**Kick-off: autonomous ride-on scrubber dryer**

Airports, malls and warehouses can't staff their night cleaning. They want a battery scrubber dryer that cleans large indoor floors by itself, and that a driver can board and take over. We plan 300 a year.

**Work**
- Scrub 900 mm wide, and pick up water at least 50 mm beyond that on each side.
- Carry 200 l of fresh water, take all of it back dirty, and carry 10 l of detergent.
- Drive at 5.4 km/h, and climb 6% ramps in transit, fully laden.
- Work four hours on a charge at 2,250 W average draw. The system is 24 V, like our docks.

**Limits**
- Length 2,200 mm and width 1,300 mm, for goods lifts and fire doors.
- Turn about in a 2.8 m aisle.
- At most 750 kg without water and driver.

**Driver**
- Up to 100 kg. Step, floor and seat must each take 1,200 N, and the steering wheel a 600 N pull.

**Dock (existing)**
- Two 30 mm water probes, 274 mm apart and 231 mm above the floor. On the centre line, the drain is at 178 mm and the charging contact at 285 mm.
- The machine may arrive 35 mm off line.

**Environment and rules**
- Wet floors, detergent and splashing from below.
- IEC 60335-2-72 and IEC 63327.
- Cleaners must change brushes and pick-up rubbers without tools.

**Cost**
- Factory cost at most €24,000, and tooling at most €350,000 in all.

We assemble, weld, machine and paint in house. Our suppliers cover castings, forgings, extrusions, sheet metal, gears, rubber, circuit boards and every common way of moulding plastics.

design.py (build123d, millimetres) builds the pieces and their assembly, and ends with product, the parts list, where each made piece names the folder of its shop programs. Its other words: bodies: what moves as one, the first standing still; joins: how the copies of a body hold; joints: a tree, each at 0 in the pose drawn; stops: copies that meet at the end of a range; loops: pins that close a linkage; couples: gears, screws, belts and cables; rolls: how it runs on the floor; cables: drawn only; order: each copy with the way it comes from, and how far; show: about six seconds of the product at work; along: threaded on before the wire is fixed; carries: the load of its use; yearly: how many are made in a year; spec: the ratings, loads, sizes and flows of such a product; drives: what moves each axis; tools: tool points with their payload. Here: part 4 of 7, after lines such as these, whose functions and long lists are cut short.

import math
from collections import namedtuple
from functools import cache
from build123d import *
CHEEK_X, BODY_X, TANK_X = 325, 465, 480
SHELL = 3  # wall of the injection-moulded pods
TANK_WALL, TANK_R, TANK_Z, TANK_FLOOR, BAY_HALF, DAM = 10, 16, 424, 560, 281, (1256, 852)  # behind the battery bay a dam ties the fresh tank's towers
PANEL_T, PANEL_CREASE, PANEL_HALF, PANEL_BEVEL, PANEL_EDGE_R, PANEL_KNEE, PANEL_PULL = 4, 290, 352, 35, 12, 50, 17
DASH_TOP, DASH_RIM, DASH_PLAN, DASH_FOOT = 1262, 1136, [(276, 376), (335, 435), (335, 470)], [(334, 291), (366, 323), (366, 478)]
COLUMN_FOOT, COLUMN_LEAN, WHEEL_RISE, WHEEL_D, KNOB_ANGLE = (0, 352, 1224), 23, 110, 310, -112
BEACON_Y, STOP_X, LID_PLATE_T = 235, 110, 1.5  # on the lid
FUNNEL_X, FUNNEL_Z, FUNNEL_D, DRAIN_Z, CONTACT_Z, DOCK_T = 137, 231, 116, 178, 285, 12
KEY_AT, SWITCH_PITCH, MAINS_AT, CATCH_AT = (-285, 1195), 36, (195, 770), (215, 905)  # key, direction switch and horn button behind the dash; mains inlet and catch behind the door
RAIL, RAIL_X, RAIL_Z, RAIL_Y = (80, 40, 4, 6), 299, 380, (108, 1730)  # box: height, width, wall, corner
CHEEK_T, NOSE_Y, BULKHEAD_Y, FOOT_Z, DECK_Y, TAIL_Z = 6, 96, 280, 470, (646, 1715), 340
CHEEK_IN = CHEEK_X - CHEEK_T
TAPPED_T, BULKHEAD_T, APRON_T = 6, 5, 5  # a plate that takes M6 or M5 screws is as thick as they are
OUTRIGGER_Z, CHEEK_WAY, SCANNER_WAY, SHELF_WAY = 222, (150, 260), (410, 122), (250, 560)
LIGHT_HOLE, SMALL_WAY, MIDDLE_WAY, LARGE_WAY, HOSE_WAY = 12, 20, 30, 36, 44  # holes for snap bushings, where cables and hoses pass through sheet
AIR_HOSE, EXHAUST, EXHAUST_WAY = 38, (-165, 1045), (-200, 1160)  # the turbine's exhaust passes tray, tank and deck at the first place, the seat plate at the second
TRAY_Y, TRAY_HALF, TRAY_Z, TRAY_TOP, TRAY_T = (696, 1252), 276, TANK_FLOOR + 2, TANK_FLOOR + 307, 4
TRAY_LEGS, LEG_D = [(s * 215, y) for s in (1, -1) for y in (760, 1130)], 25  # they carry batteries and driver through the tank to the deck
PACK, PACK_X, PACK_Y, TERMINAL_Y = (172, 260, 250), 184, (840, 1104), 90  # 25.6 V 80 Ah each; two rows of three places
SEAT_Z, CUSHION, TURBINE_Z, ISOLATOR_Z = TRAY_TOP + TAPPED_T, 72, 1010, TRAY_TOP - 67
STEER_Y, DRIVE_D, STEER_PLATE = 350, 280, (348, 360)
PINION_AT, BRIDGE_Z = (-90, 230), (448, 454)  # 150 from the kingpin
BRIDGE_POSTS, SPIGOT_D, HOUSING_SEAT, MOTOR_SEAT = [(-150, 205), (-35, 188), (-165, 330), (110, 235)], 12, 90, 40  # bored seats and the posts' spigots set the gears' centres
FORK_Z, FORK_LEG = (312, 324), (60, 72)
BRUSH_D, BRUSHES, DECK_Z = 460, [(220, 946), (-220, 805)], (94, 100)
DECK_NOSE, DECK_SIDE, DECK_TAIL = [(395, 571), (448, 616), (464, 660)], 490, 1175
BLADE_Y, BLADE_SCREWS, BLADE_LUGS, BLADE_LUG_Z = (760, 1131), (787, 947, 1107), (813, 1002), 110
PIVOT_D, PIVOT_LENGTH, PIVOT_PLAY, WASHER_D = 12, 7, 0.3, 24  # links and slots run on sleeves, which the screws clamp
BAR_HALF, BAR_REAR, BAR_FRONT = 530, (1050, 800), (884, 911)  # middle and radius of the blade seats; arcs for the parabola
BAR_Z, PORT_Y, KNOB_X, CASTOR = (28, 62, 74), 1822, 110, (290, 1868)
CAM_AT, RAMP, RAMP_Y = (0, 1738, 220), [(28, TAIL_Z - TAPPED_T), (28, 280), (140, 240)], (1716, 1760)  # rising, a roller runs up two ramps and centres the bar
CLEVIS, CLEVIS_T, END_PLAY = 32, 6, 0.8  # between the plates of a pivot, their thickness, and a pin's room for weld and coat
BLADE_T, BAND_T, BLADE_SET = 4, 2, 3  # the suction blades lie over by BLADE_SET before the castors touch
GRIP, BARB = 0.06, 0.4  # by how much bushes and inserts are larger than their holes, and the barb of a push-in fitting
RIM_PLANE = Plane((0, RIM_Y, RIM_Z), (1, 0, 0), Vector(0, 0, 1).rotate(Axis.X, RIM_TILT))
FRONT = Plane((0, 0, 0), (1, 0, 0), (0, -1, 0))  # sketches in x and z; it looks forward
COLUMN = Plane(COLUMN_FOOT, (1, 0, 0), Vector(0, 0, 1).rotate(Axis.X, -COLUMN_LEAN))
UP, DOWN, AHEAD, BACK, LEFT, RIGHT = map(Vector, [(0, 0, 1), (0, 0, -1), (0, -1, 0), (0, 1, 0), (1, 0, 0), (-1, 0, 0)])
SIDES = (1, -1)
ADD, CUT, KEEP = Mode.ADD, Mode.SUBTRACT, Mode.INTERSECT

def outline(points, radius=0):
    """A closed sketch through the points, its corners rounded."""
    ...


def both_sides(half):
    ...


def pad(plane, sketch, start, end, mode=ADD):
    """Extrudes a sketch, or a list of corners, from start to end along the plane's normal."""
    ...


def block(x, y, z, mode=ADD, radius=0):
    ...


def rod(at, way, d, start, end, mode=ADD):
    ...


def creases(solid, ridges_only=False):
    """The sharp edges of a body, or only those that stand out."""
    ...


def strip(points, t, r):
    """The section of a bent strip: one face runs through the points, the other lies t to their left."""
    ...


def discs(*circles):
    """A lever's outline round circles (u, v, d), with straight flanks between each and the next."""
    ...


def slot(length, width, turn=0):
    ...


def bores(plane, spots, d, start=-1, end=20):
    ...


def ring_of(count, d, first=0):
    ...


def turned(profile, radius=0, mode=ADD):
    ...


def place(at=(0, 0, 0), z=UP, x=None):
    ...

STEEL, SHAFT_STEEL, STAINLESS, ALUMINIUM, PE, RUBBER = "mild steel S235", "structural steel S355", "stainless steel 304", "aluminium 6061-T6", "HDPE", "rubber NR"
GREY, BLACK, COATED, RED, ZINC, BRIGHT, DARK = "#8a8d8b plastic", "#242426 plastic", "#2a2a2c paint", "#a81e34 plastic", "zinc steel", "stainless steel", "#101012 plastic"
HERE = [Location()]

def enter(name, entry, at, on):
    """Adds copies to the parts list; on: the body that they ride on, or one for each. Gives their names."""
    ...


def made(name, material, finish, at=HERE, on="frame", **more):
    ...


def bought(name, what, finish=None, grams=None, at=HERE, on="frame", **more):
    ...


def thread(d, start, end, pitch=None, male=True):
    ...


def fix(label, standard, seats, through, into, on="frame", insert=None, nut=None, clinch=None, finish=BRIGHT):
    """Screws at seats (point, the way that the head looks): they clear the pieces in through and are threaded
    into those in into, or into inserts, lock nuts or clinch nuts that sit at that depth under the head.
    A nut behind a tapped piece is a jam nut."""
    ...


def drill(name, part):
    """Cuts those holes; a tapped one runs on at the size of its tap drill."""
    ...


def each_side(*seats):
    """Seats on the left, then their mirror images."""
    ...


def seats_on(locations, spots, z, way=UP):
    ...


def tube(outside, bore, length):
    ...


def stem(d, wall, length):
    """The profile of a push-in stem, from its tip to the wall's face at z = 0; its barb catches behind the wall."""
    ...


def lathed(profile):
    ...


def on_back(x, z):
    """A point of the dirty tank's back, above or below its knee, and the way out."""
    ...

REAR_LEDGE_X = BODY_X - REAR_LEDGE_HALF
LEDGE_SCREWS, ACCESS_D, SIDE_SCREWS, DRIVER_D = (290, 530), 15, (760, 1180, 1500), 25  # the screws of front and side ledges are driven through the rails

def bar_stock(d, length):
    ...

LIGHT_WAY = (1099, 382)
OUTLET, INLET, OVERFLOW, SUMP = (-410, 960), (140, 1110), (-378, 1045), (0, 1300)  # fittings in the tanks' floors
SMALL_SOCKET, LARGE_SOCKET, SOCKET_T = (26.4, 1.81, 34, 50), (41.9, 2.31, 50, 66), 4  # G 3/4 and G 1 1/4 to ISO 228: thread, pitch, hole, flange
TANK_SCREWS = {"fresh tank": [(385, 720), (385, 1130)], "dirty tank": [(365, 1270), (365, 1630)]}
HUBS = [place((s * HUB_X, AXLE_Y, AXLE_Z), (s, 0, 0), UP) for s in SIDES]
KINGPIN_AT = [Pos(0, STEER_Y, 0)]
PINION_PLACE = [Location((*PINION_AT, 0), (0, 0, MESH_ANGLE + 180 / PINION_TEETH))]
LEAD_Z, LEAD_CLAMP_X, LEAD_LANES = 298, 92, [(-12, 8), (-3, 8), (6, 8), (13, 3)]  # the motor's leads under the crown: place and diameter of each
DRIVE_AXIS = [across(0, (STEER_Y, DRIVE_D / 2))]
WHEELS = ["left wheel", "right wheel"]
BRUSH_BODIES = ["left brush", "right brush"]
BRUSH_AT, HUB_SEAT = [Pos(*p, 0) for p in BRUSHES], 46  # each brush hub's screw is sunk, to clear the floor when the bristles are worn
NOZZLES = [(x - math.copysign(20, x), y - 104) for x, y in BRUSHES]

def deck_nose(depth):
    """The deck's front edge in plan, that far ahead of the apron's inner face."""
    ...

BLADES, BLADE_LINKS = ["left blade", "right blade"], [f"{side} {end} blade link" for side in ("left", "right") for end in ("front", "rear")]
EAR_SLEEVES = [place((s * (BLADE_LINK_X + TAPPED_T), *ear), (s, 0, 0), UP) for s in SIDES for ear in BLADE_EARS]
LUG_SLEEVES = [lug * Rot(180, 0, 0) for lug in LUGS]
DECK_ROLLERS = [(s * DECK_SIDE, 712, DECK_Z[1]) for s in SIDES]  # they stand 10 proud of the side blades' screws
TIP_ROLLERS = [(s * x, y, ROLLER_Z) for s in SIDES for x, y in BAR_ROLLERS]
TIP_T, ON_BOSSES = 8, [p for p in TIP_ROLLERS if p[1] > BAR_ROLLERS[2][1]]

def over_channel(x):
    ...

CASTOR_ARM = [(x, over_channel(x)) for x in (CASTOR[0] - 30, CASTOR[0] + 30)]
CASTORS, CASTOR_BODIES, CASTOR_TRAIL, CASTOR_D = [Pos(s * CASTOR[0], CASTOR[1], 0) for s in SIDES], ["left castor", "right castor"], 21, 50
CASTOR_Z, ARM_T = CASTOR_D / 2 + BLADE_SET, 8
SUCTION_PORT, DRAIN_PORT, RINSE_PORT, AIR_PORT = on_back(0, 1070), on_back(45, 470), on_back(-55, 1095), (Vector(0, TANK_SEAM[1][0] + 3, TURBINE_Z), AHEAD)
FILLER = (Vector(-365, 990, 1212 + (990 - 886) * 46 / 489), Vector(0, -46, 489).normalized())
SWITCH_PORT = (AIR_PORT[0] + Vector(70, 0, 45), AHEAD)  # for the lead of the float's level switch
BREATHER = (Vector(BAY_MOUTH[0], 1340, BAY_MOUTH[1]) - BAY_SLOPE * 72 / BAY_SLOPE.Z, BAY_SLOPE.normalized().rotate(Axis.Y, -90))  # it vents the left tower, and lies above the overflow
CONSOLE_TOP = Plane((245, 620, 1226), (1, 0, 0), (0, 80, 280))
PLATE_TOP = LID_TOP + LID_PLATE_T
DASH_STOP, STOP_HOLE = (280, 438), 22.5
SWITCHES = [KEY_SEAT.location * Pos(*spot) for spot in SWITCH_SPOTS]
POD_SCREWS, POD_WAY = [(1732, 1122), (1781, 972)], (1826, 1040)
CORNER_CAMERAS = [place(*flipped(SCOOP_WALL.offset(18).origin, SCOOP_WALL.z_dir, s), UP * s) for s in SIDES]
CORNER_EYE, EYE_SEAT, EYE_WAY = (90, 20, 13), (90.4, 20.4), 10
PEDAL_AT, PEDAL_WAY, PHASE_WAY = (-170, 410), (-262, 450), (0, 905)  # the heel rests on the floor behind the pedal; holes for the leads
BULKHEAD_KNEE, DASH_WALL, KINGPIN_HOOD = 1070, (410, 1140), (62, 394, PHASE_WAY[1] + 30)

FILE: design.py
COLUMN_HALF, COLUMN_PLATE_T, COLUMN_PLATE_Z = 56, 8, (1148, 1246)
COLUMN_BOLTS = [(s * 30, z) for s in SIDES for z in (1162, 1234)]


@made("Column bracket", STEEL, COATED)
def make_column_bracket():
    lean, depth = math.radians(COLUMN_LEAN), 46
    end = (DASH_WALL[0] - COLUMN_PLATE_T - COLUMN_FOOT[1]) / math.cos(lean)
    with BuildPart() as part:  # a channel, since the driver hauls himself aboard by the wheel
        pad(Plane(COLUMN.location * FRONT.location), strip([(COLUMN_HALF, -depth), (COLUMN_HALF, 0), (-COLUMN_HALF, 0), (-COLUMN_HALF, -depth)], 5, 5), -100, 30)
        pad(Plane(COLUMN.location * Plane.YZ.location), [(-30, 1), (-30, -18), (30, -depth), (end + depth * math.tan(lean), -depth), (end + 12 * math.tan(lean), -12), (end, -12), (end, 1)], -COLUMN_HALF, COLUMN_HALF, KEEP)
        rod(COLUMN_FOOT, COLUMN.z_dir, 24, -10, 1, CUT)
        drill("Column bracket", part)
    return part.part


@made("Column plate", STEEL, COATED, [place((0, DASH_WALL[0], 0), AHEAD, LEFT)])
def make_column_plate():
    with BuildPart() as part:  # its bolts stand close to the bulkhead's two folds
        block((-COLUMN_HALF - 8, COLUMN_HALF + 8), COLUMN_PLATE_Z, (0, COLUMN_PLATE_T), radius=6)
        drill("Column plate", part)
    return part.part


HELM_UNIT = "steer-by-wire sensor with magnetic drag, CAN"


@bought("Steering sensor", HELM_UNIT, "aluminium", 900, [COLUMN.location])
def make_steering_sensor():
    with BuildPart() as part:
        pad(Plane.XY, discs((-36, 0, 18), (0, 0, 56), (36, 0, 18)), -15, -5)
        turned([(0, -55), (26, -55), (26, -5), (11.5, -5), (11.5, 20), (0, 20)])
        rod((0, 0, 0), UP, 18.1, -30, 20, CUT)
        drill("Steering sensor", part)
    return part.part


@bought("Column shaft", HELM_UNIT, "steel", 250, [COLUMN.location], "helm")
def make_column_shaft():
    with BuildPart() as part:
        turned([(0, -29.9), (9, -29.9), (9, 105.6), (0, 105.6)])
        block((7, 10), (-10, 10), (84, 110), CUT)  # its flat drives the wheel
        drill("Column shaft", part)
    return part.part


@bought("Steering wheel", "three-spoke steering wheel 310 with spinner knob", BLACK, 1300, [COLUMN.location], "helm")
def make_steering_wheel():
    r = WHEEL_D / 2 - 14
    with BuildPart() as part:
        with Locations((0, 0, WHEEL_RISE)):
            Torus(r, 14, rotation=(0, 0, KNOB_ANGLE))
        turned([(0, 84), (30, 84), (46, 92), (46, 112), (38, 118), (0, 118)], 0)
        for angle in (10, 90, 170):
            way = LEFT.rotate(Axis.Z, angle)
            pad(Plane((0, 0, 0), way, way.cross(UP)), outline([(30, 93), (r, 104), (r, 116), (30, 110)], 3), -17, 17)
        for angle in (-25, -8, 188, 205):  # the seams of the rim's grips
            way = LEFT.rotate(Axis.Z, angle)
            add(place(way * r + UP * WHEEL_RISE, way.cross(UP)) * tube(32, 26.4, 1.2), mode=CUT)
        knob = LEFT.rotate(Axis.Z, KNOB_ANGLE) * r
        add(Pos(knob) * lathed([(0, WHEEL_RISE), (10, WHEEL_RISE), (10, 128), (24, 134), (27, 142), (22, 150), (0, 154)]))
        with BuildSketch(Plane.XY.offset(84)):
            Circle(9.02)
            add(outline([(7.02, -10), (10, -10), (10, 10), (7.02, 10)]), mode=CUT)
        extrude(amount=22, mode=CUT)
        rod((0, 0, 0), UP, 16, 110, 120, CUT)
        drill("Steering wheel", part)
    return part.part


@bought("Touchscreen", "touchscreen 10 inch, 12 V 12 W", DARK, 900, [CONSOLE_TOP.location])
def make_touchscreen():
    with BuildPart() as part:
        block((-78, 78), (-122, 122), (0, 5), radius=8)
        block((-66, 66), (-104, 104), (4, 5), CUT, 2)
        drill("Touchscreen", part)
    return part.part


STOPS = [Pos(*DASH_STOP, DASH_TOP), RIM_PLANE.location * Pos(STOP_X, BEACON_Y, PLATE_TOP)]
STOP_UNIT = "emergency stop button 22 mm, two break contacts"


@bought("Stop base", STOP_UNIT, "#f2d400 plastic", 40, STOPS, ["frame", "lid"], threads=[thread(22, 0, -14, 1.5)])
def make_stop_base():
    return lathed([(0, -40), (9.5, -40), (9.5, -14), (11, -14), (11, 0), (20, 0), (20, 4), (17, 16), (0, 16)])


@bought("Stop button", STOP_UNIT, "#d4202c plastic", 15, STOPS, ["frame", "lid"])
def make_stop_button():
    return lathed([(0, 16), (14, 16), (15, 20), (15, 30), (12, 33), (0, 33)])


PANEL_SWITCH = [(0, -40), (9.5, -40), (9.5, -14), (11, -14), (11, 0), (15, 0), (15, 5), (13, 7), (0, 7)]


@bought("Key switch", "key switch 22 mm, 24 V 20 A", BLACK, 70, SWITCHES[:1], threads=[thread(22, 0, -14, 1.5)])
def make_key_switch():
    return lathed(PANEL_SWITCH)


@bought("Direction switch", "selector switch 22 mm, 24 V, forward, neutral and reverse", BLACK, 45, SWITCHES[1:2], threads=[thread(22, 0, -14, 1.5)])
def make_direction_switch():
    with BuildPart() as part:  # its grip is drawn as one with the body
        turned(PANEL_SWITCH)
        block((-3, 3), (-12, 12), (7, 22), radius=2)
    return part.part


@bought("Horn button", "push button 22 mm, 24 V, one make contact", BLACK, 35, SWITCHES[2:], threads=[thread(22, 0, -14, 1.5)])
def make_horn_button():
    return lathed([*PANEL_SWITCH[:-1], (10, 7), (10, 11), (0, 12)])


@bought("Horn", "two-tone horn and warning sounder 24 V 12 W, 80 to 100 dB, IP65", BLACK, 220, [place((-CHEEK_IN, 434, 276), LEFT, BACK)])
def make_horn():
    with BuildPart() as part:  # it sounds under the open floor of the front bay
        pad(Plane.XY, discs((-46, 0, 18), (0, 0, 60), (46, 0, 18)), 0, 3)
        turned([(0, 0), (36, 0), (36, 26), (33, 30), (28, 30), (10, 20), (0, 20)])
        drill("Horn", part)
    return part.part

@bought("Ring nut", "ring nut M22x1.5", BLACK, 4, [seat * Pos(0, 0, -PANEL_T - 7) for seat in (STOPS[0], *SWITCHES)], threads=[thread(22, 0, 7, 1.5, False)])
def make_ring_nut():
    return tube(29, 22, 7)


BEACON = RIM_PLANE.location * Location((0, BEACON_Y, PLATE_TOP))
STALK_TOP = 81
STALK = [(7, 0), (36, 0), (36, 3.5), (35.5, 4), (13, 4), (13, STALK_TOP), (8.9, STALK_TOP), (8.9, STALK_TOP + 3), (10, STALK_TOP + 3), (10, STALK_TOP + 13), (9, STALK_TOP + 14), (7, STALK_TOP + 14)]


STALK_THREAD = thread(20, STALK_TOP + 3, STALK_TOP + 14, 1.5)


@made("Beacon stalk", ALUMINIUM, COATED, [BEACON], "lid", threads=[STALK_THREAD])
def make_beacon_stalk():
    with BuildPart() as part:
        turned(STALK)
        drill("Beacon stalk", part)
    return part.part


BEACON_UNIT = "amber LED beacon 24 V 5 W, pole mount M20x1.5"


@bought("Beacon base", BEACON_UNIT, BLACK, 110, [BEACON * Pos(0, 0, STALK_TOP)], "lid", threads=[thread(20, 0, 16, 1.5, False)])
def make_beacon_base():
    return lathed([(10, 0), (35, 0), (37, 2), (37, 31), (0, 31), (0, 16), (10, 16)])


@bought("Beacon lens", BEACON_UNIT, "#f59a14 plastic", 70, [BEACON * Pos(0, 0, STALK_TOP + 31)], "lid")
def make_beacon_lens():
    with BuildPart() as part:
        turned([(0, 0), (34, 0), (30, 61), (27, 64), (0, 64)])
        for u, v in ring_of(12, 2):
            rod((36.5 * u, 36.5 * v, 2), (-4 * u, -4 * v, 61), 7, 0, 56, CUT)
    return part.part


@bought("Seat", "bucket seat with occupancy switch", BLACK, 8500, [Pos(0, 0, SEAT_Z)])
def make_seat():
    def shell(ahead):
        with BuildSketch() as plan:
            with BuildLine():
                ThreePointArc((-208, 905 - ahead), (0, 1004 - ahead), (208, 905 - ahead))
                Line((208, 905 - ahead), (232, 922))
                ThreePointArc((232, 922), (0, 1046), (-232, 922))
                Line((-232, 922), (-208, 905 - ahead))
            make_face()
        return Solid.extrude((Plane.XY.offset(28) * plan.sketch).face(), Vector(0, 28, 550))

    with BuildSketch() as back:
        with BuildLine():
            ThreePointArc((-128, 522), (0, 547), (128, 522))
            for s in SIDES:
                Line((s * 128, 522), (s * 140, 501))
                ThreePointArc((s * 140, 501), (s * 212, 410), (s * 240, 278))
            Polyline((240, 278), (240, 0), (-240, 0), (-240, 278))
        make_face()
    with BuildPart() as panel:  # the raised middle of the back
        add(shell(8))
        pad(FRONT, both_sides([(76, 356), (96, 436), (138, 500), (138, 558)]), -1200, -800, KEEP)
    with BuildPart() as cushion:
        block((-226, 226), (670, 1000), (14, CUSHION), radius=60)
        fillet(cushion.edges().group_by(Axis.Z)[-1], 30)
    with BuildPart() as part:
        add([shell(0), panel.part])
        pad(FRONT, back.sketch, -1200, -800, KEEP)
        add(cushion.part)
        block((-190, 190), (720, 990), (0, 14), radius=20)
        drill("Seat", part)
        fillet([edge for edge in creases(part.solid(), True) if (edge @ 0.5).Z > (100 if abs((edge @ 0.5).X) > 150 else 540)], 6)  # the back's wings and crown
    return part.part


@bought("Detergent can", "detergent can 10 l with suction lance and anti-siphon valve", "#e8e8e2 plastic", 480, [Pos(343, 510, 488)], material=PE)
def make_detergent_can():
    with BuildPart() as part:
        block((-75, 75), (-88, 88), (0, 410), radius=14)
        block((-73, 73), (-86, 86), (2, 408), CUT, 12)
        rod((0, -40, 0), UP, 44, 409, 424)
    return part.part


# ---------------------------------------------------------------- battery bay and turbine
TRAY_FLOOR = TRAY_Z + TRAY_T
PACKS = [*(Location((x, PACK_Y[0], TRAY_FLOOR), (0, 0, 180)) for x in (-PACK_X, 0, PACK_X)), *(Pos(x, PACK_Y[1], TRAY_FLOOR) for x in (0, PACK_X))]  # the exhaust hose takes the sixth place
PACK_TOP, PACK_PLUGS, POST_D, CAP, HOLD_T, NEST_T, BAY_Z, HOOD_Z = TRAY_FLOOR + PACK[2], [(45, 60), (45, 35)], 22, (40, 32), 6, 8, TRAY_TOP - 35, 1130
SWITCH_WAY, TURBINE_WAY, LID_WAY, HOOD_WAY = (130, 880), (90, 1190), (220, 1225), (200, 1370)  # holes for their leads
BAY_WAY, BAY_SLOT = Plane((224, TRAY_Y[0], BAY_Z - 3), LEFT, AHEAD), (76, 32)


@made("Battery tray", STEEL, COATED)
def make_battery_tray():
    (front, back), flange = TRAY_Y, TRAY_TOP - TRAY_T
    with BuildPart() as part:
        pad(Plane.YZ, strip([(front - 32, flange), (front, flange), (front, TRAY_Z), (back, TRAY_Z), (back, flange), (back + 36, flange)], TRAY_T, 5), -TRAY_HALF + 8, TRAY_HALF - 8)
        pad(BAY_WAY, slot(*BAY_SLOT), -TRAY_T - 1, 1, CUT)
        bores(FRONT.offset(-front - TRAY_T), [(0, BAY_Z)], 26)
        bores(Plane.XY.offset(TRAY_Z), [EXHAUST], HOSE_WAY)
        drill("Battery tray", part)
    return part.part


@made("Tray leg", STEEL, COATED, [Pos(*leg, TANK_Z) for leg in TRAY_LEGS])
def make_tray_leg():
    with BuildPart() as part:
        add(bar_stock(LEG_D, TRAY_Z - TANK_Z))
        drill("Tray leg", part)
    return part.part


@bought("Bay grommet", "oval rubber cable grommet 76 x 32", BLACK, 8, [BAY_WAY.location], material="rubber EPDM")
def make_bay_grommet():
    length, width = BAY_SLOT
    with BuildPart() as part:
        for more, start, end in ((4, 0, 1.5), (0, -TRAY_T, 0), (1.2, -TRAY_T - 1.5, -TRAY_T)):
            pad(Plane.XY, slot(length + more, width + more), start, end)
        pad(Plane.XY, slot(length - 4, width - 4), -TRAY_T - 2, 2, CUT)
    return part.part


@bought("Isolator", "lockable battery isolator 300 A with 250 A fuse under its front cover", "#d4202c plastic", 650, [place((0, TRAY_Y[0], ISOLATOR_Z), AHEAD, LEFT)])
def make_isolator():
    with BuildPart() as part:  # it is reached from the footwell, without a tool
        block((-62, 62), (-45, -20), (0, 4), radius=4)
        block((-45, 45), (-45, 45), (0, 36), radius=6)
        rod((0, 0, 0), UP, 46, 36, 44)
        block((-5, 5), (-22, 22), (44, 56), radius=2)
        rod((0, BAY_Z - ISOLATOR_Z, 0), UP, 24, -10, 0)
        drill("Isolator", part)
    return part.part


@bought("Battery", "lithium iron phosphate battery 25.6 V 80 Ah with BMS, thermistor and CAN", "#b4b6b8 plastic", 19500, PACKS)
def make_battery():
    width, length, height = PACK
    with BuildPart() as part:
        block((4 - width / 2, width / 2 - 4), (4 - length / 2, length / 2 - 4), (0, height - 30), radius=8)
        block((-width / 2, width / 2), (-length / 2, length / 2), (height - 30, height), radius=8)
        for y in range(-90, 91, 45):
            block((1 - width / 2, width / 2 - 1), (y - 3, y + 3), (20, height - 30))
        for y in (-TERMINAL_Y, TERMINAL_Y):  # minus and plus
            rod((0, y, 0), UP, POST_D, height, height + CAP[1] - 4)
        for x, y in PACK_PLUGS:
            rod((x, y, 0), UP, 14, height, height + 6)
    return part.part


@bought("Terminal cap", "rubber cap for a 22 mm battery post, four ways", DARK, 35, [pack * Pos(0, s * TERMINAL_Y, PACK[2]) for pack in PACKS for s in SIDES], material="rubber EPDM")
def make_terminal_cap():
    width, height = CAP
    with BuildPart() as part:
        block((-width / 2, width / 2), (-width / 2, width / 2), (0, height), radius=6)
        rod((0, 0, 0), UP, POST_D - 0.4, 0, height - 4, CUT)
        for way in (LEFT, BACK):
            rod((0, 0, BAY_Z - PACK_TOP), way, 16.4, -width, width, CUT)
    return part.part


@made("Battery nest", STEEL, COATED, [Pos(0, 0, TRAY_FLOOR)])
def make_battery_nest():
    with BuildPart() as part:
        block((-TRAY_HALF, TRAY_HALF), (TRAY_Y[0] + 9, TRAY_Y[1] - 9), (0, NEST_T), radius=8)
        with BuildSketch(*(Pos(x, y) for x in (-PACK_X, 0, PACK_X) for y in PACK_Y)):
            RectangleRounded(PACK[0] - 7.4, PACK[1] - 7.4, 8)
        extrude(amount=NEST_T, mode=CUT)
        drill("Battery nest", part)
    return part.part


@made("Hold-down", STEEL, ZINC, [Pos(0, y, PACK_TOP) for y in PACK_Y])
def make_hold_down():
    with BuildPart() as part:
        block((-250, 250), (-16, 16), (0, HOLD_T), radius=4)
        drill("Hold-down", part)
    return part.part


@made("Seat plate", STEEL, COATED, [Pos(0, 0, TRAY_TOP)])
def make_seat_plate():
    with BuildPart() as part:
        block((8 - TRAY_HALF, TRAY_HALF - 8), (TRAY_Y[0] - 32, TURBINE.position.Y + 10), (0, SEAT_Z - TRAY_TOP), radius=8)
        bores(Plane.XY, [SWITCH_WAY, TURBINE_WAY, LID_WAY], LARGE_WAY)
        bores(Plane.XY, [EXHAUST_WAY], HOSE_WAY)
        drill("Seat plate", part)
    return part.part


TURBINE = place((0, 1310, TURBINE_Z), BACK, LEFT)
FILTER_BOX, FILTER = (110, 52, 925, HOOD_Z - 4), (92, 14, 42)  # half width, depth, bottom, top; the filter's half width, front and back


@made("Turbine bracket", STEEL, ZINC)
def make_turbine_bracket():
    y = TURBINE.position.Y
    with BuildPart() as part:
        pad(Plane.YZ, strip([(y - 44, SEAT_Z), (y + 3, SEAT_Z), (y + 3, TURBINE_Z + 84)], 3, 3), -FILTER_BOX[0], FILTER_BOX[0])
        bores(FRONT.offset(-y - 4), [(0, TURBINE_Z)], 56)
        drill("Turbine bracket", part)
    return part.part


SILENCER, SPOUT = Vector(EXHAUST_WAY[0], -44, -52), Vector(0, 1, 0).rotate(Axis.X, -35)  # on the turbine: the root of its outlet, which points down and forward


@bought("Turbine", "two-stage suction turbine 24 V 552 W with silencer and vacuum sensor", "aluminium", 3100, [TURBINE])
def make_turbine():
    with BuildPart() as part:
        turned([(18, -30), (0, -30), (0, -170), (42, -170), (46, -160), (46, -75), (73, -66), (73, 0), (21, 0), (21, 12), (18, 12)])
        rod((0, -44, -52), RIGHT, 44, 0, 100)
        rod((0, -44, -52), RIGHT, 70, 100, 235)
        rod(SILENCER, SPOUT, AIR_HOSE, 0, 62)
        rod(SILENCER, SPOUT, AIR_HOSE + 4, 46, 58)  # the hose's clip
        rod(SILENCER, SPOUT, AIR_HOSE - 4, 20, 62, CUT)
        drill("Turbine", part)
    return part.part


FILTER_AT = [Pos(0, TURBINE.position.Y + 3, 0)]


@bought("Filter box", "air filter box 220 x 200 with DN42 ports and gaskets", BLACK, 520, FILTER_AT)
def make_filter_box():
    (half, depth, low, top), (inner, front, back) = FILTER_BOX, FILTER
    with BuildPart() as part:  # it lies between float valve and turbine, outside the tank
        block((-half, half), (0, depth), (low, top), radius=3)
        block((-inner - 0.3, inner + 0.3), (front - 0.3, back + 0.3), (low + 4, top), CUT)
        block((6 - inner, inner - 6), (front - 6, back + 7), (low + 10, top - 6), CUT)
        for d, end in ((132, 4), (42.2, front), (44, depth)):
            rod((0, 0, TURBINE_Z), BACK, d, 0, end, CUT)
        drill("Filter box", part)
    return part.part


GASKET_T = 30  # free; the tank's face may stray by 4 along it and across it


@bought("Turbine gasket", "soft closed-cell EPDM sponge ring 50 x 84 x 30, self-adhesive", DARK, 15, [place((0, FILTER_AT[0].position.Y + FILTER_BOX[1], TURBINE_Z), BACK, LEFT)], material="foam")
def make_turbine_gasket():
    return tube(84, 50, GASKET_T)  # it is squeezed by 8 between filter box and tank, round the float valve's outlet


@bought("Dust filter", "washable flat pleated filter 184 x 196 with sealing cap", "#e8e8e2 plastic", 160, FILTER_AT)
def make_dust_filter():
    (_, _, low, top), (half, front, back) = FILTER_BOX, FILTER
    with BuildPart() as part:  # it is drawn up through the hood by its cap
        block((-half, half), (front, back), (low + 4.5, top))
        block((-half - 6, half + 6), (front - 6, back + 6), (top, top + 16), radius=4)
        for k, x in enumerate(range(-80, 81, 10)):
            block((x - 3, x + 3), (front, back - 2) if k % 2 else (front + 2, back), (low + 14, top - 10), CUT)
    return part.part


@made("Turbine hood", "aluminium 5052-H32", COATED)
def make_turbine_hood():
    half, front, back = FILTER
    with BuildPart() as part:
        pad(Plane.YZ, strip([(1092, SEAT_Z), (1126, SEAT_Z), (1126, HOOD_Z), (1405, HOOD_Z)], 3, 3), 8 - TRAY_HALF, TRAY_HALF - 8)
        for x in range(-210, 211, 60):
            pad(FRONT, Pos(x, 1000) * slot(90, 8, 90), -1130, -1120, CUT)
        block((-half - 8, half + 8), tuple(FILTER_AT[0].position.Y + y for y in (front - 8, back + 8)), (HOOD_Z - 1, HOOD_Z + 4), CUT, 4)
        bores(Plane.XY.offset(HOOD_Z - 2), [HOOD_WAY], SMALL_WAY)
        drill("Turbine hood", part)
    return part.part


def snap_bushing(d, wall):
    bore = d / 2 - 1.5
    return lathed([(bore, -wall - 5), *stem(d, wall, wall + 5), (d / 2 + 2, 0), (d / 2 + 2, 1), (d / 2 + 1.5, 1.5), (bore, 1.5)])


@bought("Small bushing", "nylon snap bushing 20 mm, open cable grommet", BLACK, 1,
        [Pos(*HOOD_WAY, HOOD_Z + 3), place((*SHELF_WAY, DASH_RIM - 3), DOWN, LEFT), Pos(*PEDAL_WAY, FOOT_Z)])
def make_small_bushing():
    return snap_bushing(SMALL_WAY, 3)


@bought("Light bushing", "nylon snap bushing 12 mm, open cable grommet", BLACK, 1, [place((s * (BODY_X - 2), *LIGHT_WAY), LEFT * -s, BACK) for s in SIDES])
def make_light_bushing():
    return snap_bushing(LIGHT_HOLE, 4)


@bought("Bulkhead bushing", "snap-in strain relief bushing 30 mm for 5 mm plate, for 3 x 8 and 3 mm", BLACK, 6, [place((PHASE_WAY[0], BULKHEAD_Y, PHASE_WAY[1]), AHEAD, LEFT)])
def make_bulkhead_bushing():
    return snap_bushing(MIDDLE_WAY, BULKHEAD_T)  # its jaws are left off


@bought("Seat plate bushing", "nylon snap bushing 44 mm for 6 mm plate, open hose grommet", BLACK, 3, [Pos(*EXHAUST_WAY, SEAT_Z)])
def make_seat_plate_bushing():
    return snap_bushing(HOSE_WAY, SEAT_Z - TRAY_TOP)


@bought("Tray bushing", "nylon snap bushing 44 mm for 4 mm plate, open hose grommet", BLACK, 3, [Pos(*EXHAUST, TRAY_FLOOR)])
def make_tray_bushing():
    return snap_bushing(HOSE_WAY, TRAY_T)


DUCT_Z = 412  # leads run under the tank deck, above the raised brush motors
CLAMPS = [(150, 656), (40, 656), (125, 1470), (105, 1390)]  # where they leave the frame for deck and actuators
BRUSH_ENTRY, BRUSH_SLACK = (120, 0), 55  # the side from which each brush motor's lead enters, and its straight end, which is slack for the sinking deck


@bought("Cable clamp", "bonded cable clamp for 5 to 12 mm, strain relief", BLACK, 3, [Pos(*spot, DUCT_Z) for spot in CLAMPS], material="PA6")
def make_cable_clamp():
    with BuildPart() as part:
        block((-9, 9), (-9, 9), (-9, TANK_Z - 4 - DUCT_Z), radius=1)
        rod((0, 0, 0), BACK, 12.4, -10, 10, CUT)
    return part.part


@bought("Scanner bushing", "nylon snap bushing 30 mm for 5 mm plate, open cable grommet", BLACK, 2,
        [Pos(s * SCANNER_WAY[0], SCANNER_WAY[1], OUTRIGGER_Z + 5) for s in SIDES])
def make_scanner_bushing():
    return snap_bushing(MIDDLE_WAY, 5)


@bought("Middle bushing", "nylon snap bushing 30 mm, open cable grommet", BLACK, 2,
        [place((0, NOSE_Y + CHEEK_T, CONTACT_Z), BACK, LEFT), *(place((s * CHEEK_IN, *CHEEK_WAY), LEFT * -s, BACK) for s in SIDES)])
def make_middle_bushing():
    return snap_bushing(MIDDLE_WAY, CHEEK_T)


@bought("Large bushing", "nylon snap bushing 36 mm, open cable grommet", BLACK, 2, [Pos(*way, SEAT_Z) for way in (TURBINE_WAY, LID_WAY)])
def make_large_bushing():
    return snap_bushing(LARGE_WAY, SEAT_Z - TRAY_TOP)


# ---------------------------------------------------------------- electronics and pumps
def sockets(name):
    """The places of a unit's sockets; each takes one cable, and is sized for it."""
    width, height, depth, _, plugs = UNITS[name]
    shares = [d + 8 for d in plugs.values()]
    return {plug: (round(width * ((sum(shares[:k]) + shares[k] / 2) / sum(shares) - 0.5), 1), 14 - height / 2, depth + 8) for k, plug in enumerate(plugs)}


def ear(name):
    return 4.5 if name in CARRIERS else 3.5  # so the screws end short of what lies behind the plate


def case(name):
    """A unit on a base plate with an ear at each side, and a row of keyed sockets below its fins."""
    width, height, depth, fins, plugs = UNITS[name]
    with BuildPart() as part:
        block((-width / 2 - 16, width / 2 + 16), (-height / 2, height / 2), (0, ear(name)), radius=4)
        block((-width / 2, width / 2), (-height / 2, height / 2), (0, depth), radius=5)
        if name == "Charger":  # it stands on its ears, with air behind it
            block((-width / 2, width / 2), (-height / 2, height / 2), (0, 1), CUT)
        for k in range(fins):
            x = (k + 1) * width / (fins + 1) - width / 2
            block((x - 3, x + 3), (28 - height / 2, height / 2), (depth - 12, depth), CUT)
        for plug, (x, y, z) in sockets(name).items():
            half = plugs[plug] / 2 + 2.5
            pad(Plane.XY, [(x - half, y - half), (x + half, y - half), (x + half, y + half), (x - half + 2, y + half), (x - half, y + half - 2)], depth - 1, z)
        drill(name, part)
    return part.part


def on_bulkhead(x, z):
    return [place((x, BULKHEAD_Y, z), AHEAD, LEFT)]


def under_deck(x, y):
    return [place((x, y, TANK_Z - 4), DOWN, RIGHT)]


CARRIERS = dict.fromkeys(["Water pump", "Water valve", "Dosing pump"], "Tank deck")  # all that is wet hangs under the deck; the other units hang on the bulkhead
UNITS = {  # width, height, depth, fins, and the cable in each socket: 16 is 70 mm2, 12 is 35 mm2 or twice 10, 10 is 25 mm2 or twice 6, 8 is 16 mm2
    "Charger": (190, 190, 90, 11, dict(plus=10, minus=10, interlock=4, mains=9)),
    "Charge relay": (136, 80, 60, 0, dict(dock_plus=10, dock_minus=10, pilot=3, control=4, plus=10, minus=10, charger_plus=10, charger_minus=10)),
    "Dosing pump": (54, 56, 55, 0, dict(power=4, out=5, can=5)),
    "Traction drive": (170, 134, 70, 9, dict(plus=12, minus=12, bus=4, board=4, u=8, v=8, w=8, brake=3)),
    "Fuse box": (240, 130, 50, 0, dict(steering=7, charge=10, traction_plus=12, traction_minus=12, plus=16, brush_plus=12, brush_minus=12, safety=4, converter=5, board=4, key=6, control=6, minus=16)),
    "Contactor": (96, 130, 70, 0, dict(charge=10, coil=4, control=6, out=16, battery=16)),
    "Steering drive": (100, 100, 45, 5, dict(supply=7, bus=4, onward=4, motor=7, encoder=4)),
    "Brush drive": (160, 110, 60, 8, dict(plus=12, minus=12, bus=4, onward=4, turbine=10, deck=5, bar=5, left=12, right=12)),
    "Navigation computer": (160, 104, 60, 10, dict(supply=5, right_corner=3, safety=4, modem=5, screen=5, front=4, lidar=3, left_corner=3, left_rear=4, right_rear=4, packs=4, level=3)),
    "Safety controller": (190, 104, 60, 0, dict(drives=4, relay=4, pedal=4, rear=5, right=5, computer=4, helm=4, supply=4, dash=4, coil=4, charger=4, seat=4, lid=4, left=5, direction=4, button=4, horn=4)),
    "Converter": (60, 100, 40, 4, dict(computer=5, modem=4, screen=4, supply=5)), "Modem": (44, 90, 35, 0, dict(computer=5, antennas=3, supply=4)),
    "Water pump": (141, 76, 68, 0, dict(out=10, tank=10, power=4)), "Water valve": (110, 50, 60, 0, dict(pump=10, left=8, right=8, detergent=5, power=4)),
}


@bought("Charge relay", "charge selector 24 V 100 A: one relay each for dock and charger, with pilot input", BLACK, 550, on_bulkhead(-220, 620))
def make_charge_relay():
    return case("Charge relay")


@bought("Fuse box", "distribution box 24 V 300 A with six fused ways and minus bar", BLACK, 1100, on_bulkhead(36, 738))
def make_fuse_box():
    return case("Fuse box")


@bought("Charger", "fan-cooled on-board charger 100-240 V to 29 V 68 A, with drive-away interlock contact", "aluminium", 6200, on_bulkhead(192, 572))
def make_charger():
    return case("Charger")


EARTH_AT, WASHER_T, LUG_T = place((CHEEK_IN, MAINS_AT[0], 690), RIGHT, UP), 0.7, 0.8


@bought("Earth lock washer", "serrated lock washer DIN 6798 A 6.4", ZINC, 0.4, [EARTH_AT], material=STEEL)
def make_earth_lock_washer():
    return tube(11, 6.4, WASHER_T)  # its teeth, which bite through the coat, are left off


@bought("Earth lug", "ring cable lug DIN 46234 6-2.5", ZINC, 1.6, [EARTH_AT * Pos(0, 0, WASHER_T)], material="brass C360")
def make_earth_lug():
    with BuildPart() as part:
        pad(Plane.XY, discs((0, 0, 11), (12, 0, 4)), 0, LUG_T)
        rod((0, 0, 2.5), LEFT, 4.5, 10, 16)
        bores(Plane.XY, [(0, 0)], 6.5)
    return part.part


@bought("Mains inlet", "flanged mains inlet 250 V 16 A with fuse, earth and cap, IP54", BLACK, 90, [place((CHEEK_X, *MAINS_AT), LEFT, BACK)])
def make_mains_inlet():
    with BuildPart() as part:
        block((-24, 24), (-34, 34), (0, 4), radius=6)
        turned([(0, -30), (15.5, -30), (15.5, 4), (21, 4), (21, 28), (0, 28)])
        drill("Mains inlet", part)
    return part.part


@bought("Traction drive", "traction inverter 24 V 180 A with brake output and safe torque off", "#4a4c50 paint", 1700, on_bulkhead(-204, 738))
def make_traction_drive():
    return case("Traction drive")


@bought("Steering drive", "steering servo drive 24 V 30 A with safe torque off", "#4a4c50 paint", 600, on_bulkhead(12, 600))
def make_steering_drive():
    return case("Steering drive")


@bought("Brush drive", "cleaning drive 24 V: brushes 2 x 60 A, turbine 40 A, actuators 2 x 8 A, with safe torque off", "#4a4c50 paint", 1300, on_bulkhead(-170, 880))
def make_brush_drive():
    return case("Brush drive")


@bought("Navigation computer", "fanless navigation computer 12 V 60 W", "aluminium", 2200, on_bulkhead(-200, 1004))
def make_navigation_computer():
    return case("Navigation computer")


@bought("Safety controller", "safety controller 24 V 6 W, two channels", "#f2d400 plastic", 650, on_bulkhead(8, 1004))
def make_safety_controller():
    return case("Safety controller")


@bought("Converter", "DC converter 24 V to 12 V 10 A and 5 V 5 A", "aluminium", 400, on_bulkhead(166, 1004))
def make_converter():
    return case("Converter")


@bought("Modem", "LTE and WLAN router 12 V 5 W", BLACK, 200, on_bulkhead(252, 1004))
def make_modem():
    return case("Modem")


@bought("Contactor", "main contactor 24 V 300 A, with fused taps of 20 A and 100 A on its battery side", BLACK, 1300, on_bulkhead(239, 738))
def make_contactor():
    return case("Contactor")


@bought("Water pump", "diaphragm pump 24 V 40 W, 5 l/min", BLACK, 1400, under_deck(-170, 1290))
def make_water_pump():
    return case("Water pump")


@bought("Water valve", "solenoid valve 24 V 8 W, two outlets", BLACK, 250, under_deck(-170, 985))
def make_water_valve():
    return case("Water valve")


@bought("Dosing pump", "peristaltic dosing pump 24 V 6 W", BLACK, 300, under_deck(-112, 915))
def make_dosing_pump():
    return case("Dosing pump")


BOARD, BOARD_GAP, BOARD_HOLES, BOARD_AT = (130, 90, 1.6), 7, [(s * 59, t * 39) for s in SIDES for t in SIDES], on_bulkhead(165, 880)[0]


@made("Cleaning board", "FR4", "green", [BOARD_AT * Pos(0, 0, BOARD_GAP)])
def make_cleaning_board():
    with BuildPart() as part:
        block((-BOARD[0] / 2, BOARD[0] / 2), (-BOARD[1] / 2, BOARD[1] / 2), (0, BOARD[2]))
        bores(Plane.XY, BOARD_HOLES, 3.2)
    return part.part


STANDOFF_D = 4.2


@bought("Board spacer", "STANDOFF M3x12", at=[BOARD_AT * Pos(*p, -BULKHEAD_T) for p in BOARD_HOLES])
def make_board_spacer():
    return tube(STANDOFF_D, 3, BULKHEAD_T + BOARD_GAP)


@made("Board cover", "aluminium 5052-H32", "aluminium", [BOARD_AT])
def make_board_cover():
    with BuildPart() as part:
        pad(Plane.XZ, strip([(-96, 0), (-74, 0), (-74, 38), (74, 38), (74, 0), (96, 0)], 1.5, 2), -52, 52)
        drill("Board cover", part)
    return part.part


def fitting(barrel, bore, outside, spout=None, inner=None, wall=None):
    """A fitting along z whose collar seats on z = 0; with a wall, it snaps into that. spout: diameter and length of its hose tail, with the hose's clip."""
    length = inner[1] if inner else 16 if wall else 12
    with BuildPart() as part:
        turned([(0, -length), *(stem(barrel, wall, length) if wall else [(barrel / 2, -length), (barrel / 2, 0)]), (0, 0)])
        rod((0, 0, 0), UP, barrel + 10, 0, 3)
        rod((0, 0, 0), UP, barrel, 3, outside)
        if spout:
            rod((0, 0, outside - barrel / 2), LEFT, spout[0], 0, spout[1])
            rod((0, 0, outside - barrel / 2), LEFT, spout[0] + 3, spout[1] - 11, spout[1] - 2)
            rod((0, 0, outside - barrel / 2), LEFT, spout[0] - 5, 0, spout[1], CUT)
        rod((0, 0, 0), UP, bore, -200, outside - (4 if spout else 0), CUT)
        for k in range(inner[0] if inner else 0):
            rod((0, 0, -24 - 14 * k), LEFT, 8, -barrel, barrel, CUT)
    return part.part


def tank_socket(d, pitch, hole, flange):
    return lathed([(d / 2, -TANK_WALL), (hole / 2, -TANK_WALL), (hole / 2, 0), (flange / 2, 0), (flange / 2, SOCKET_T), (d / 2, SOCKET_T)])


def socket_thread(size, male):
    return [thread(size[0], 0, -12, size[1])] if male else [thread(size[0], SOCKET_T, -TANK_WALL, size[1], False)]


SMALL_SOCKETS = [place((*OUTLET, TANK_Z), DOWN, LEFT), place((*INLET, TANK_Z), DOWN, RIGHT)]
LARGE_SOCKETS = [place((*SUMP, TANK_Z), DOWN, AHEAD), place(*DRAIN_PORT, DRAIN_PORT[1].rotate(Axis.X, 90)), place((*OVERFLOW, TANK_Z), DOWN, AHEAD)]
IN_SOCKET = Pos(0, 0, SOCKET_T)


@bought("Small socket", "spin-weld tank socket G 3/4", BLACK, 11, SMALL_SOCKETS, material=PE, threads=socket_thread(SMALL_SOCKET, False))
def make_small_socket():
    return tank_socket(*SMALL_SOCKET)


@bought("Large socket", "spin-weld tank socket G 1 1/4", BLACK, 18, LARGE_SOCKETS, material=PE, threads=socket_thread(LARGE_SOCKET, False))
def make_large_socket():
    return tank_socket(*LARGE_SOCKET)


@bought("Strainer", "tap and strainer G 3/4 with gasket, swivel nut and drain cap", BLACK, 120, [SMALL_SOCKETS[0] * IN_SOCKET], threads=socket_thread(SMALL_SOCKET, True))
def make_strainer():
    return fitting(SMALL_SOCKET[0], 16, 54, (13, 30))


@bought("Fill valve", "fill elbow G 3/4 with gasket, swivel nut, check valve and 5 V level sensor", BLACK, 140, [SMALL_SOCKETS[1] * IN_SOCKET], threads=socket_thread(SMALL_SOCKET, True))
def make_fill_valve():
    return fitting(SMALL_SOCKET[0], 16, 40, (16, 32))


@bought("Drain elbow", "drain elbow G 1 1/4 with gasket and swivel nut", BLACK, 90, [at * IN_SOCKET for at in LARGE_SOCKETS[:2]], threads=socket_thread(LARGE_SOCKET, True))
def make_drain_elbow():
    return fitting(LARGE_SOCKET[0], 30, 50, (30, 42))


BRIM_Z = 1200  # the fresh tank runs over here, below its filler and its breather


@bought("Standpipe", "overflow standpipe G 1 1/4 with gasket, bore 32, cut to length", BLACK, 210, [LARGE_SOCKETS[2] * IN_SOCKET], threads=socket_thread(LARGE_SOCKET, True), material="PP")
def make_standpipe():
    r, top = LARGE_SOCKET[0] / 2, TANK_Z - SOCKET_T - BRIM_Z
    return lathed([(16, top), (18, top), (18, -12), (r, -12), (r, 0), (r + 5, 0), (r + 5, 8), (19, 8), (19, 70), (16, 70)])


@bought("Drain cap", "drain hose cap DN32 with holder", BLACK, 50, [place(*on_back(84, 1110), LEFT)])
def make_drain_cap():
    with BuildPart() as part:
        block((-38, 38), (-16, 16), (0, 4), radius=5)
        block((-8, 8), (-16, 16), (0, 20))
        rod((0, 0, 30), BACK, 38, -20, 20)
        drill("Drain cap", part)
    return part.part


SUCTION_AT, INLET_REACH = place(*SUCTION_PORT, SUCTION_PORT[1].rotate(Axis.X, -90)), 80
INLET_BEND = SUCTION_AT * place((0, 0, -INLET_REACH - 36), LEFT, UP)  # under the mouth of the tank, it turns the jet down into the basket


@bought("Suction elbow", "weld-in suction elbow DN38", BLACK, 150, [SUCTION_AT], material=PE)
def make_suction_elbow():
    return fitting(46, 36, 56, (38, 50), (0, INLET_REACH))


@bought("Inlet bend", "push-fit pipe bend 46 mm, 90 degrees", BLACK, 60, [INLET_BEND], material="PP")
def make_inlet_bend():
    with BuildPart() as part:
        for d, mode in ((46, ADD), (38, CUT)):
            add(Sphere(d / 2 + 0.5, mode=Mode.PRIVATE), mode=mode)
            rod((0, 0, 0), UP, d, 0, 52, mode)
            rod((0, 0, 0), LEFT, d, 0, 36, mode)
        rod((0, 0, 0), LEFT, 54, 26, 62)
        rod((0, 0, 0), LEFT, 46 - GRIP, 36, 62, CUT)
        rod((0, 0, 0), LEFT, 38, 0, 36, CUT)
    return part.part


@bought("Debris basket", "push-on strainer basket 130 x 140 for 46 mm pipe, with 4 mm slots and a splash shield", BLACK, 190, [INLET_BEND * Pos(0, 0, 30)], material="PP")
def make_debris_basket():
    r, bore = 65, (46 - GRIP) / 2
    with BuildPart() as part:  # its top, its floor and the side toward the float valve are shut; it is pulled off and lifted out through the tank's mouth
        turned([(bore, 0), (bore + 3, 0), (bore + 3, 8), (r, 8), (r, 140), (0, 140), (0, 137), (r - 2.5, 137), (r - 2.5, 11), (bore + 3, 11), (bore + 3, 20), (bore, 20)])
        for angle in range(-100, 101, 10):
            way = LEFT.rotate(Axis.Z, angle)
            pad(Plane((0, 0, 73), UP, way), [(-57, -2), (57, -2), (57, 2), (-57, 2)], r - 6, r + 1, CUT)
    return part.part


@bought("Rinse nozzle", "weld-in tank rinse nozzle with check valve", BLACK, 40, [place(*RINSE_PORT, RINSE_PORT[1].rotate(Axis.X, -90))], material=PE)
def make_rinse_nozzle():
    return fitting(20, 10, 28, (12, 26), (2, 50))


FLOAT_AT, CAGE, CAGE_D = place(AIR_PORT[0] + BACK * TANK_WALL, BACK, LEFT), Vector(70, -65, 92), 84  # the cage's head: to the left, up and back from the wall


@bought("Float cage", "weld-in float valve in a cage on a riser, with level switch", BLACK, 420, [FLOAT_AT], material=PE)
def make_float_cage():
    knees = [Vector(0, 0, 0), Vector(0, 0, 24), Vector(0, CAGE.Y, CAGE.Z), CAGE]
    with BuildPart() as part:  # it draws air from above the water's highest level
        turned([(0, -20), (25, -20), (25, 0), (30, 0), (30, 3), (0, 3)])
        for less_wall, mode in ((0, ADD), (4, CUT)):
            for a, b in zip(knees, knees[1:]):
                rod(a, b - a, 48 - 2 * less_wall, 0, (b - a).length, mode)
            add([Pos(knee) * Sphere(25 - less_wall, mode=Mode.PRIVATE) for knee in knees[1:3]], mode=mode)
            rod(CAGE, BACK, CAGE_D - 2 * less_wall, less_wall - 28, 110 - less_wall, mode)
        rod((0, 0, 0), UP, 42, -20, 1, CUT)
        for way in (LEFT, UP):
            pad(Plane(CAGE + BACK * 66, BACK, way), slot(56, 24), -CAGE_D / 2 - 1, CAGE_D / 2 + 1, CUT)
    return part.part


def soft_plug(d, bore, head):
    """A rubber plug that is larger than its hole in the tank."""
    return lathed([(bore / 2, -16), (d / 2 - 1, -16), (d / 2 + 0.4, -12), (d / 2 + 0.4, 0), (d / 2 + 4, 0), (d / 2 + 4, head - 1), (d / 2 + 3, head), (bore / 2, head)])


@bought("Breather", "tank breather in a rubber grommet, shut by a float ball", BLACK, 6, [place(*BREATHER)], material="rubber EPDM")
def make_breather():
    return soft_plug(16, 8, 6)


@bought("Switch grommet", "sealing grommet for a 12 mm hole and a 3.5 mm lead", BLACK, 3, [place(*SWITCH_PORT)], material="rubber EPDM")
def make_switch_grommet():
    return soft_plug(13, 3.5, 3)  # squeezed in its hole in the tank wall


@bought("Dock coupling", "push-in dock coupling with hose tail and clip", BLACK, 25, [place((s * FUNNEL_X, 124, FUNNEL_Z), BACK, LEFT) for s in SIDES])
def make_dock_coupling():
    return fitting(16, 10, 20, None, (0, 53), wall=48)


@bought("Filler cap", "vented rubber filler plug", BLACK, 30, [place(*FILLER)], material="rubber EPDM")
def make_filler_cap():
    return soft_plug(36, 3, 5)


@bought("Nozzle", "hose nozzle 10 mm with clip, push-in", BLACK, 10, [Pos(*p, DECK_Z[1]) for p in NOZZLES], "deck")
def make_nozzle():
    return fitting(16, 7, 30, wall=DECK_Z[1] - DECK_Z[0])


# ================================================================ screws
def flat(spots, z, way=UP):
    return seats_on(HERE, spots, z, way)


def inside_cheek(spots, sides=SIDES, x=CHEEK_IN):
    return [((s * x, y, z), (-s, 0, 0)) for s in sides for y, z in spots]


def on_seat(seat, xs, out):
    """Seats round one of the suction bar's arcs."""
    ways = [Vector(x, math.sqrt(seat[1] ** 2 - x * x), 0) / seat[1] for x in xs]
    return [(Vector(0, seat[0], 42) + way * (seat[1] + out), way * math.copysign(1, out)) for way in ways]


def evenly(count, length):
    return [length * (k / (count - 1) - 0.5) for k in range(count)]


# running gear; here and on deck and bar, screws without a lock nut are set with thread locker
fix("steering housing", "ISO4762 M10x25", seats_on(KINGPIN_AT, ring_of(4, 122, 45), STEER_PLATE[1]), "Steering plate", "Steering housing")
fix("steering motor", "ISO7380 M6x16", seats_on(PINION_PLACE, ring_of(4, 68, 45), BRIDGE_Z[0], DOWN), "Motor bridge", "Steering motor")
fix("pinion", "ISO7380 M6x16", seats_on(PINION_PLACE, [(0, 0)], 410.4, DOWN), "", "Steering shaft", "pinion")
fix("bridge post", "ISO7380-2 M8x16", flat(BRIDGE_POSTS, STEER_PLATE[0], DOWN), "", "Bridge post")
fix("bridge", "ISO7380-2 M8x16", flat(BRIDGE_POSTS, BRIDGE_Z[1]), "", "Bridge post")
fix("lead clamp", "ISO7380 M5x25", flat([(LEAD_CLAMP_X, STEER_Y + s * 25) for s in SIDES], FORK_Z[1]), "Fork crown", "Lead clamp", "fork")
fix("encoder", "ISO4762 M4x10", seats_on(KINGPIN_AT, ring_of(2, 92), BRIDGE_Z[1] + 4), "Steering encoder", "Motor bridge")
fix("traction motor", "ISO4762 M10x20", seats_on(DRIVE_AXIS, ring_of(4, 146, 45), 82), "Traction motor", "Fork leg", "fork")
fix("brake", "ISO4762 M5x30", seats_on(DRIVE_AXIS, ring_of(3, 84, 90), 185), "Traction brake", "Traction motor", "fork")
fix("drive wheel", "ISO7380 M10x20", seats_on(DRIVE_AXIS, ring_of(5, 74), -44, DOWN), "Drive rim", "Traction flange", "drive wheel")
fix("hub", "ISO4762 M10x20", seats_on(HUBS, [(0, 0)], 82), "", "Stub axle")
fix("rear wheel", "ISO4762 M10x16", seats_on(HUBS, ring_of(4, 102, 45), 62), "Rear rim", "Wheel hub", [wheel for wheel in WHEELS for _ in range(4)])
# brush deck
fix("brush motor", "ISO7380 M8x20", seats_on(BRUSH_AT, ring_of(4, 136, 45), DECK_Z[0], DOWN), "Deck plate", "Brush motor", "deck")
fix("brush hub", "ISO7380 M10x20", seats_on(BRUSH_AT, [(0, 0)], HUB_SEAT - 4, DOWN), "", "Brush shaft", BRUSH_BODIES)
fix("blade holder", "DIN6900 M8x25", seats_on(EAR_SLEEVES, [(0, 0)], PIVOT_LENGTH), "Blade link", "", BLADE_LINKS, nut=PIVOT_LENGTH + TAPPED_T)
fix("blade lug", "DIN6900 M8x25", seats_on(LUG_SLEEVES[:4], [(0, 0)], PIVOT_LENGTH), "", "Blade lug", "deck")
fix("apron", "DIN6900 M8x25", seats_on(LUG_SLEEVES[4:], [(0, 0)], PIVOT_LENGTH), "", "Blade lug", "deck")
fix("side blade", "ISO7380 M6x12", each_side(*(((DECK_SIDE + TAPPED_T + BLADE_T + BAND_T, y, 43), LEFT) for y in BLADE_SCREWS)), "Side band, Side blade", "Blade holder", [blade for blade in BLADES for _ in BLADE_SCREWS])
SKIRT_LINE = [Vector(*p, 42) for p in deck_nose(APRON_T + BLADE_T + BAND_T)]
fix("deck skirt", "ISO7380 M5x12", [(a + (b - a) * share, (b - a).rotate(Axis.Z, -90)) for a, b, shares in zip(SKIRT_LINE, SKIRT_LINE[1:], ([0.45], [0.5], [0.1, 0.3, 0.7, 0.9], [0.5], [0.55])) for share in shares],
    "Skirt band, Deck skirt", "Deck apron", "apron")
fix("deck roller", "DIN6900 M8x30", [(Vector(p) + UP * 16, UP) for p in DECK_ROLLERS], "", "Deck plate", "deck", nut=16 + TAPPED_T)
# suction bar
fix("rear blade", "DIN653 M6x16", on_seat(BAR_REAR, (-490, -370, -200, -60, 60, 200, 370, 490), BLADE_T + BAND_T), "Rear band, Rear blade", "Suction bar", "bar")

fix("front blade", "DIN653 M6x16", on_seat(BAR_FRONT, (-465, -270, -100, 100, 270, 465), -BLADE_T - BAND_T), "Front band, Front blade", "Suction bar", "bar")
fix("tip roller", "DIN6900 M8x40", [(Vector(p) + UP * 16, UP) for p in ON_BOSSES], "Tip plate", "Suction bar", "bar")
fix("nose roller", "DIN6900 M8x30", [(Vector(p) + UP * 16, UP) for p in TIP_ROLLERS if p not in ON_BOSSES], "", "Tip plate", "bar", nut=16 + TIP_T)
fix("castor arm", "ISO7380 M8x20", each_side(*(((*p, BAR_Z[2] + ARM_T), UP) for p in CASTOR_ARM)), "Castor arm", "Suction bar", "bar")
CASTOR_NUTS = enter("Jam nut M10", {"bought": "ISO4035 M10"}, [at * Pos(0, 0, BAR_Z[2] + ARM_T) for at in CASTORS], "bar")
fix("cam roller", "DIN6900 M8x30", [(Vector(CAM_AT) + BACK * 16, BACK)], "", "Cam lug", "head", nut=16 + CLEVIS_T)
fix("bar knob", "DIN6336 M8x20", each_side(((KNOB_X, over_channel(KNOB_X), BAR_Z[2] + 6), UP)), "Carrier plate", "Suction bar", "bar")
# tanks and ledges
for tank, spots in TANK_SCREWS.items():
    fix(tank, "ISO7380 M8x16", each_side(*(((*spot, TANK_Z - 4), DOWN) for spot in spots)), "Tank deck", tank.capitalize(), insert=4)
fix("side ledge", "ISO7380 M8x16", inside_cheek([(y, RAIL_Z + 6) for y in SIDE_SCREWS], x=BODY_X - 2), "Tank deck", "Left ledge, Right ledge", insert=4)
fix("front ledge", "ISO4762 M8x25", inside_cheek([(y, RAIL_Z) for y in LEDGE_SCREWS], x=CHEEK_IN - RAIL[2]), "Rail, Left cheek, Right cheek", "Front ledge", insert=RAIL[2] + CHEEK_T)
fix("rear ledge", "ISO7380 M8x16", each_side(*(((REAR_LEDGE_X + x, 1810, TAIL_Z - TAPPED_T), DOWN) for x in (-95, 85))), "Tail plate", "Rear ledge", insert=TAPPED_T)
fix("left body", "ISO7380 M8x20", inside_cheek([(84, 830), (135, 940), (695, 780), (695, 930)], [1]), "Left cheek", "Left body", insert=CHEEK_T)
fix("right body", "ISO7380 M8x20", inside_cheek([(84, 830), (135, 940), (300, 620), (310, 900)], [-1]), "Right cheek", "Right body", insert=CHEEK_T)
fix("cover", "ISO7380 M6x16", inside_cheek([(84, 690), (150, 490)]), "Left cheek, Right cheek", "Left cover, Right cover", insert=CHEEK_T)
fix("console", "ISO7380 M6x12", flat([(190, 520), (290, 640), (190, 715)], DASH_RIM - 3, DOWN), "Console shelf", "Console", insert=3)
fix("screen", "ISO7380 M4x12", seats_on([CONSOLE_TOP.location], [(s * 68, t * 113) for s in SIDES for t in SIDES], 5), "Touchscreen", "Console", insert=5)
fix("rear pod", "ISO7380 M5x12", each_side(*(((TANK_X + SHELL, *spot), LEFT) for spot in POD_SCREWS)), "Left pod, Right pod", "Dirty tank", insert=SHELL)
fix("camera housing", "ISO7380 M4x12", seats_on(CORNER_CAMERAS, [(-30, 0), (30, 0)], -CORNER_EYE[2]), "Camera housing", "Left cover, Right cover", insert=18 - CORNER_EYE[2])
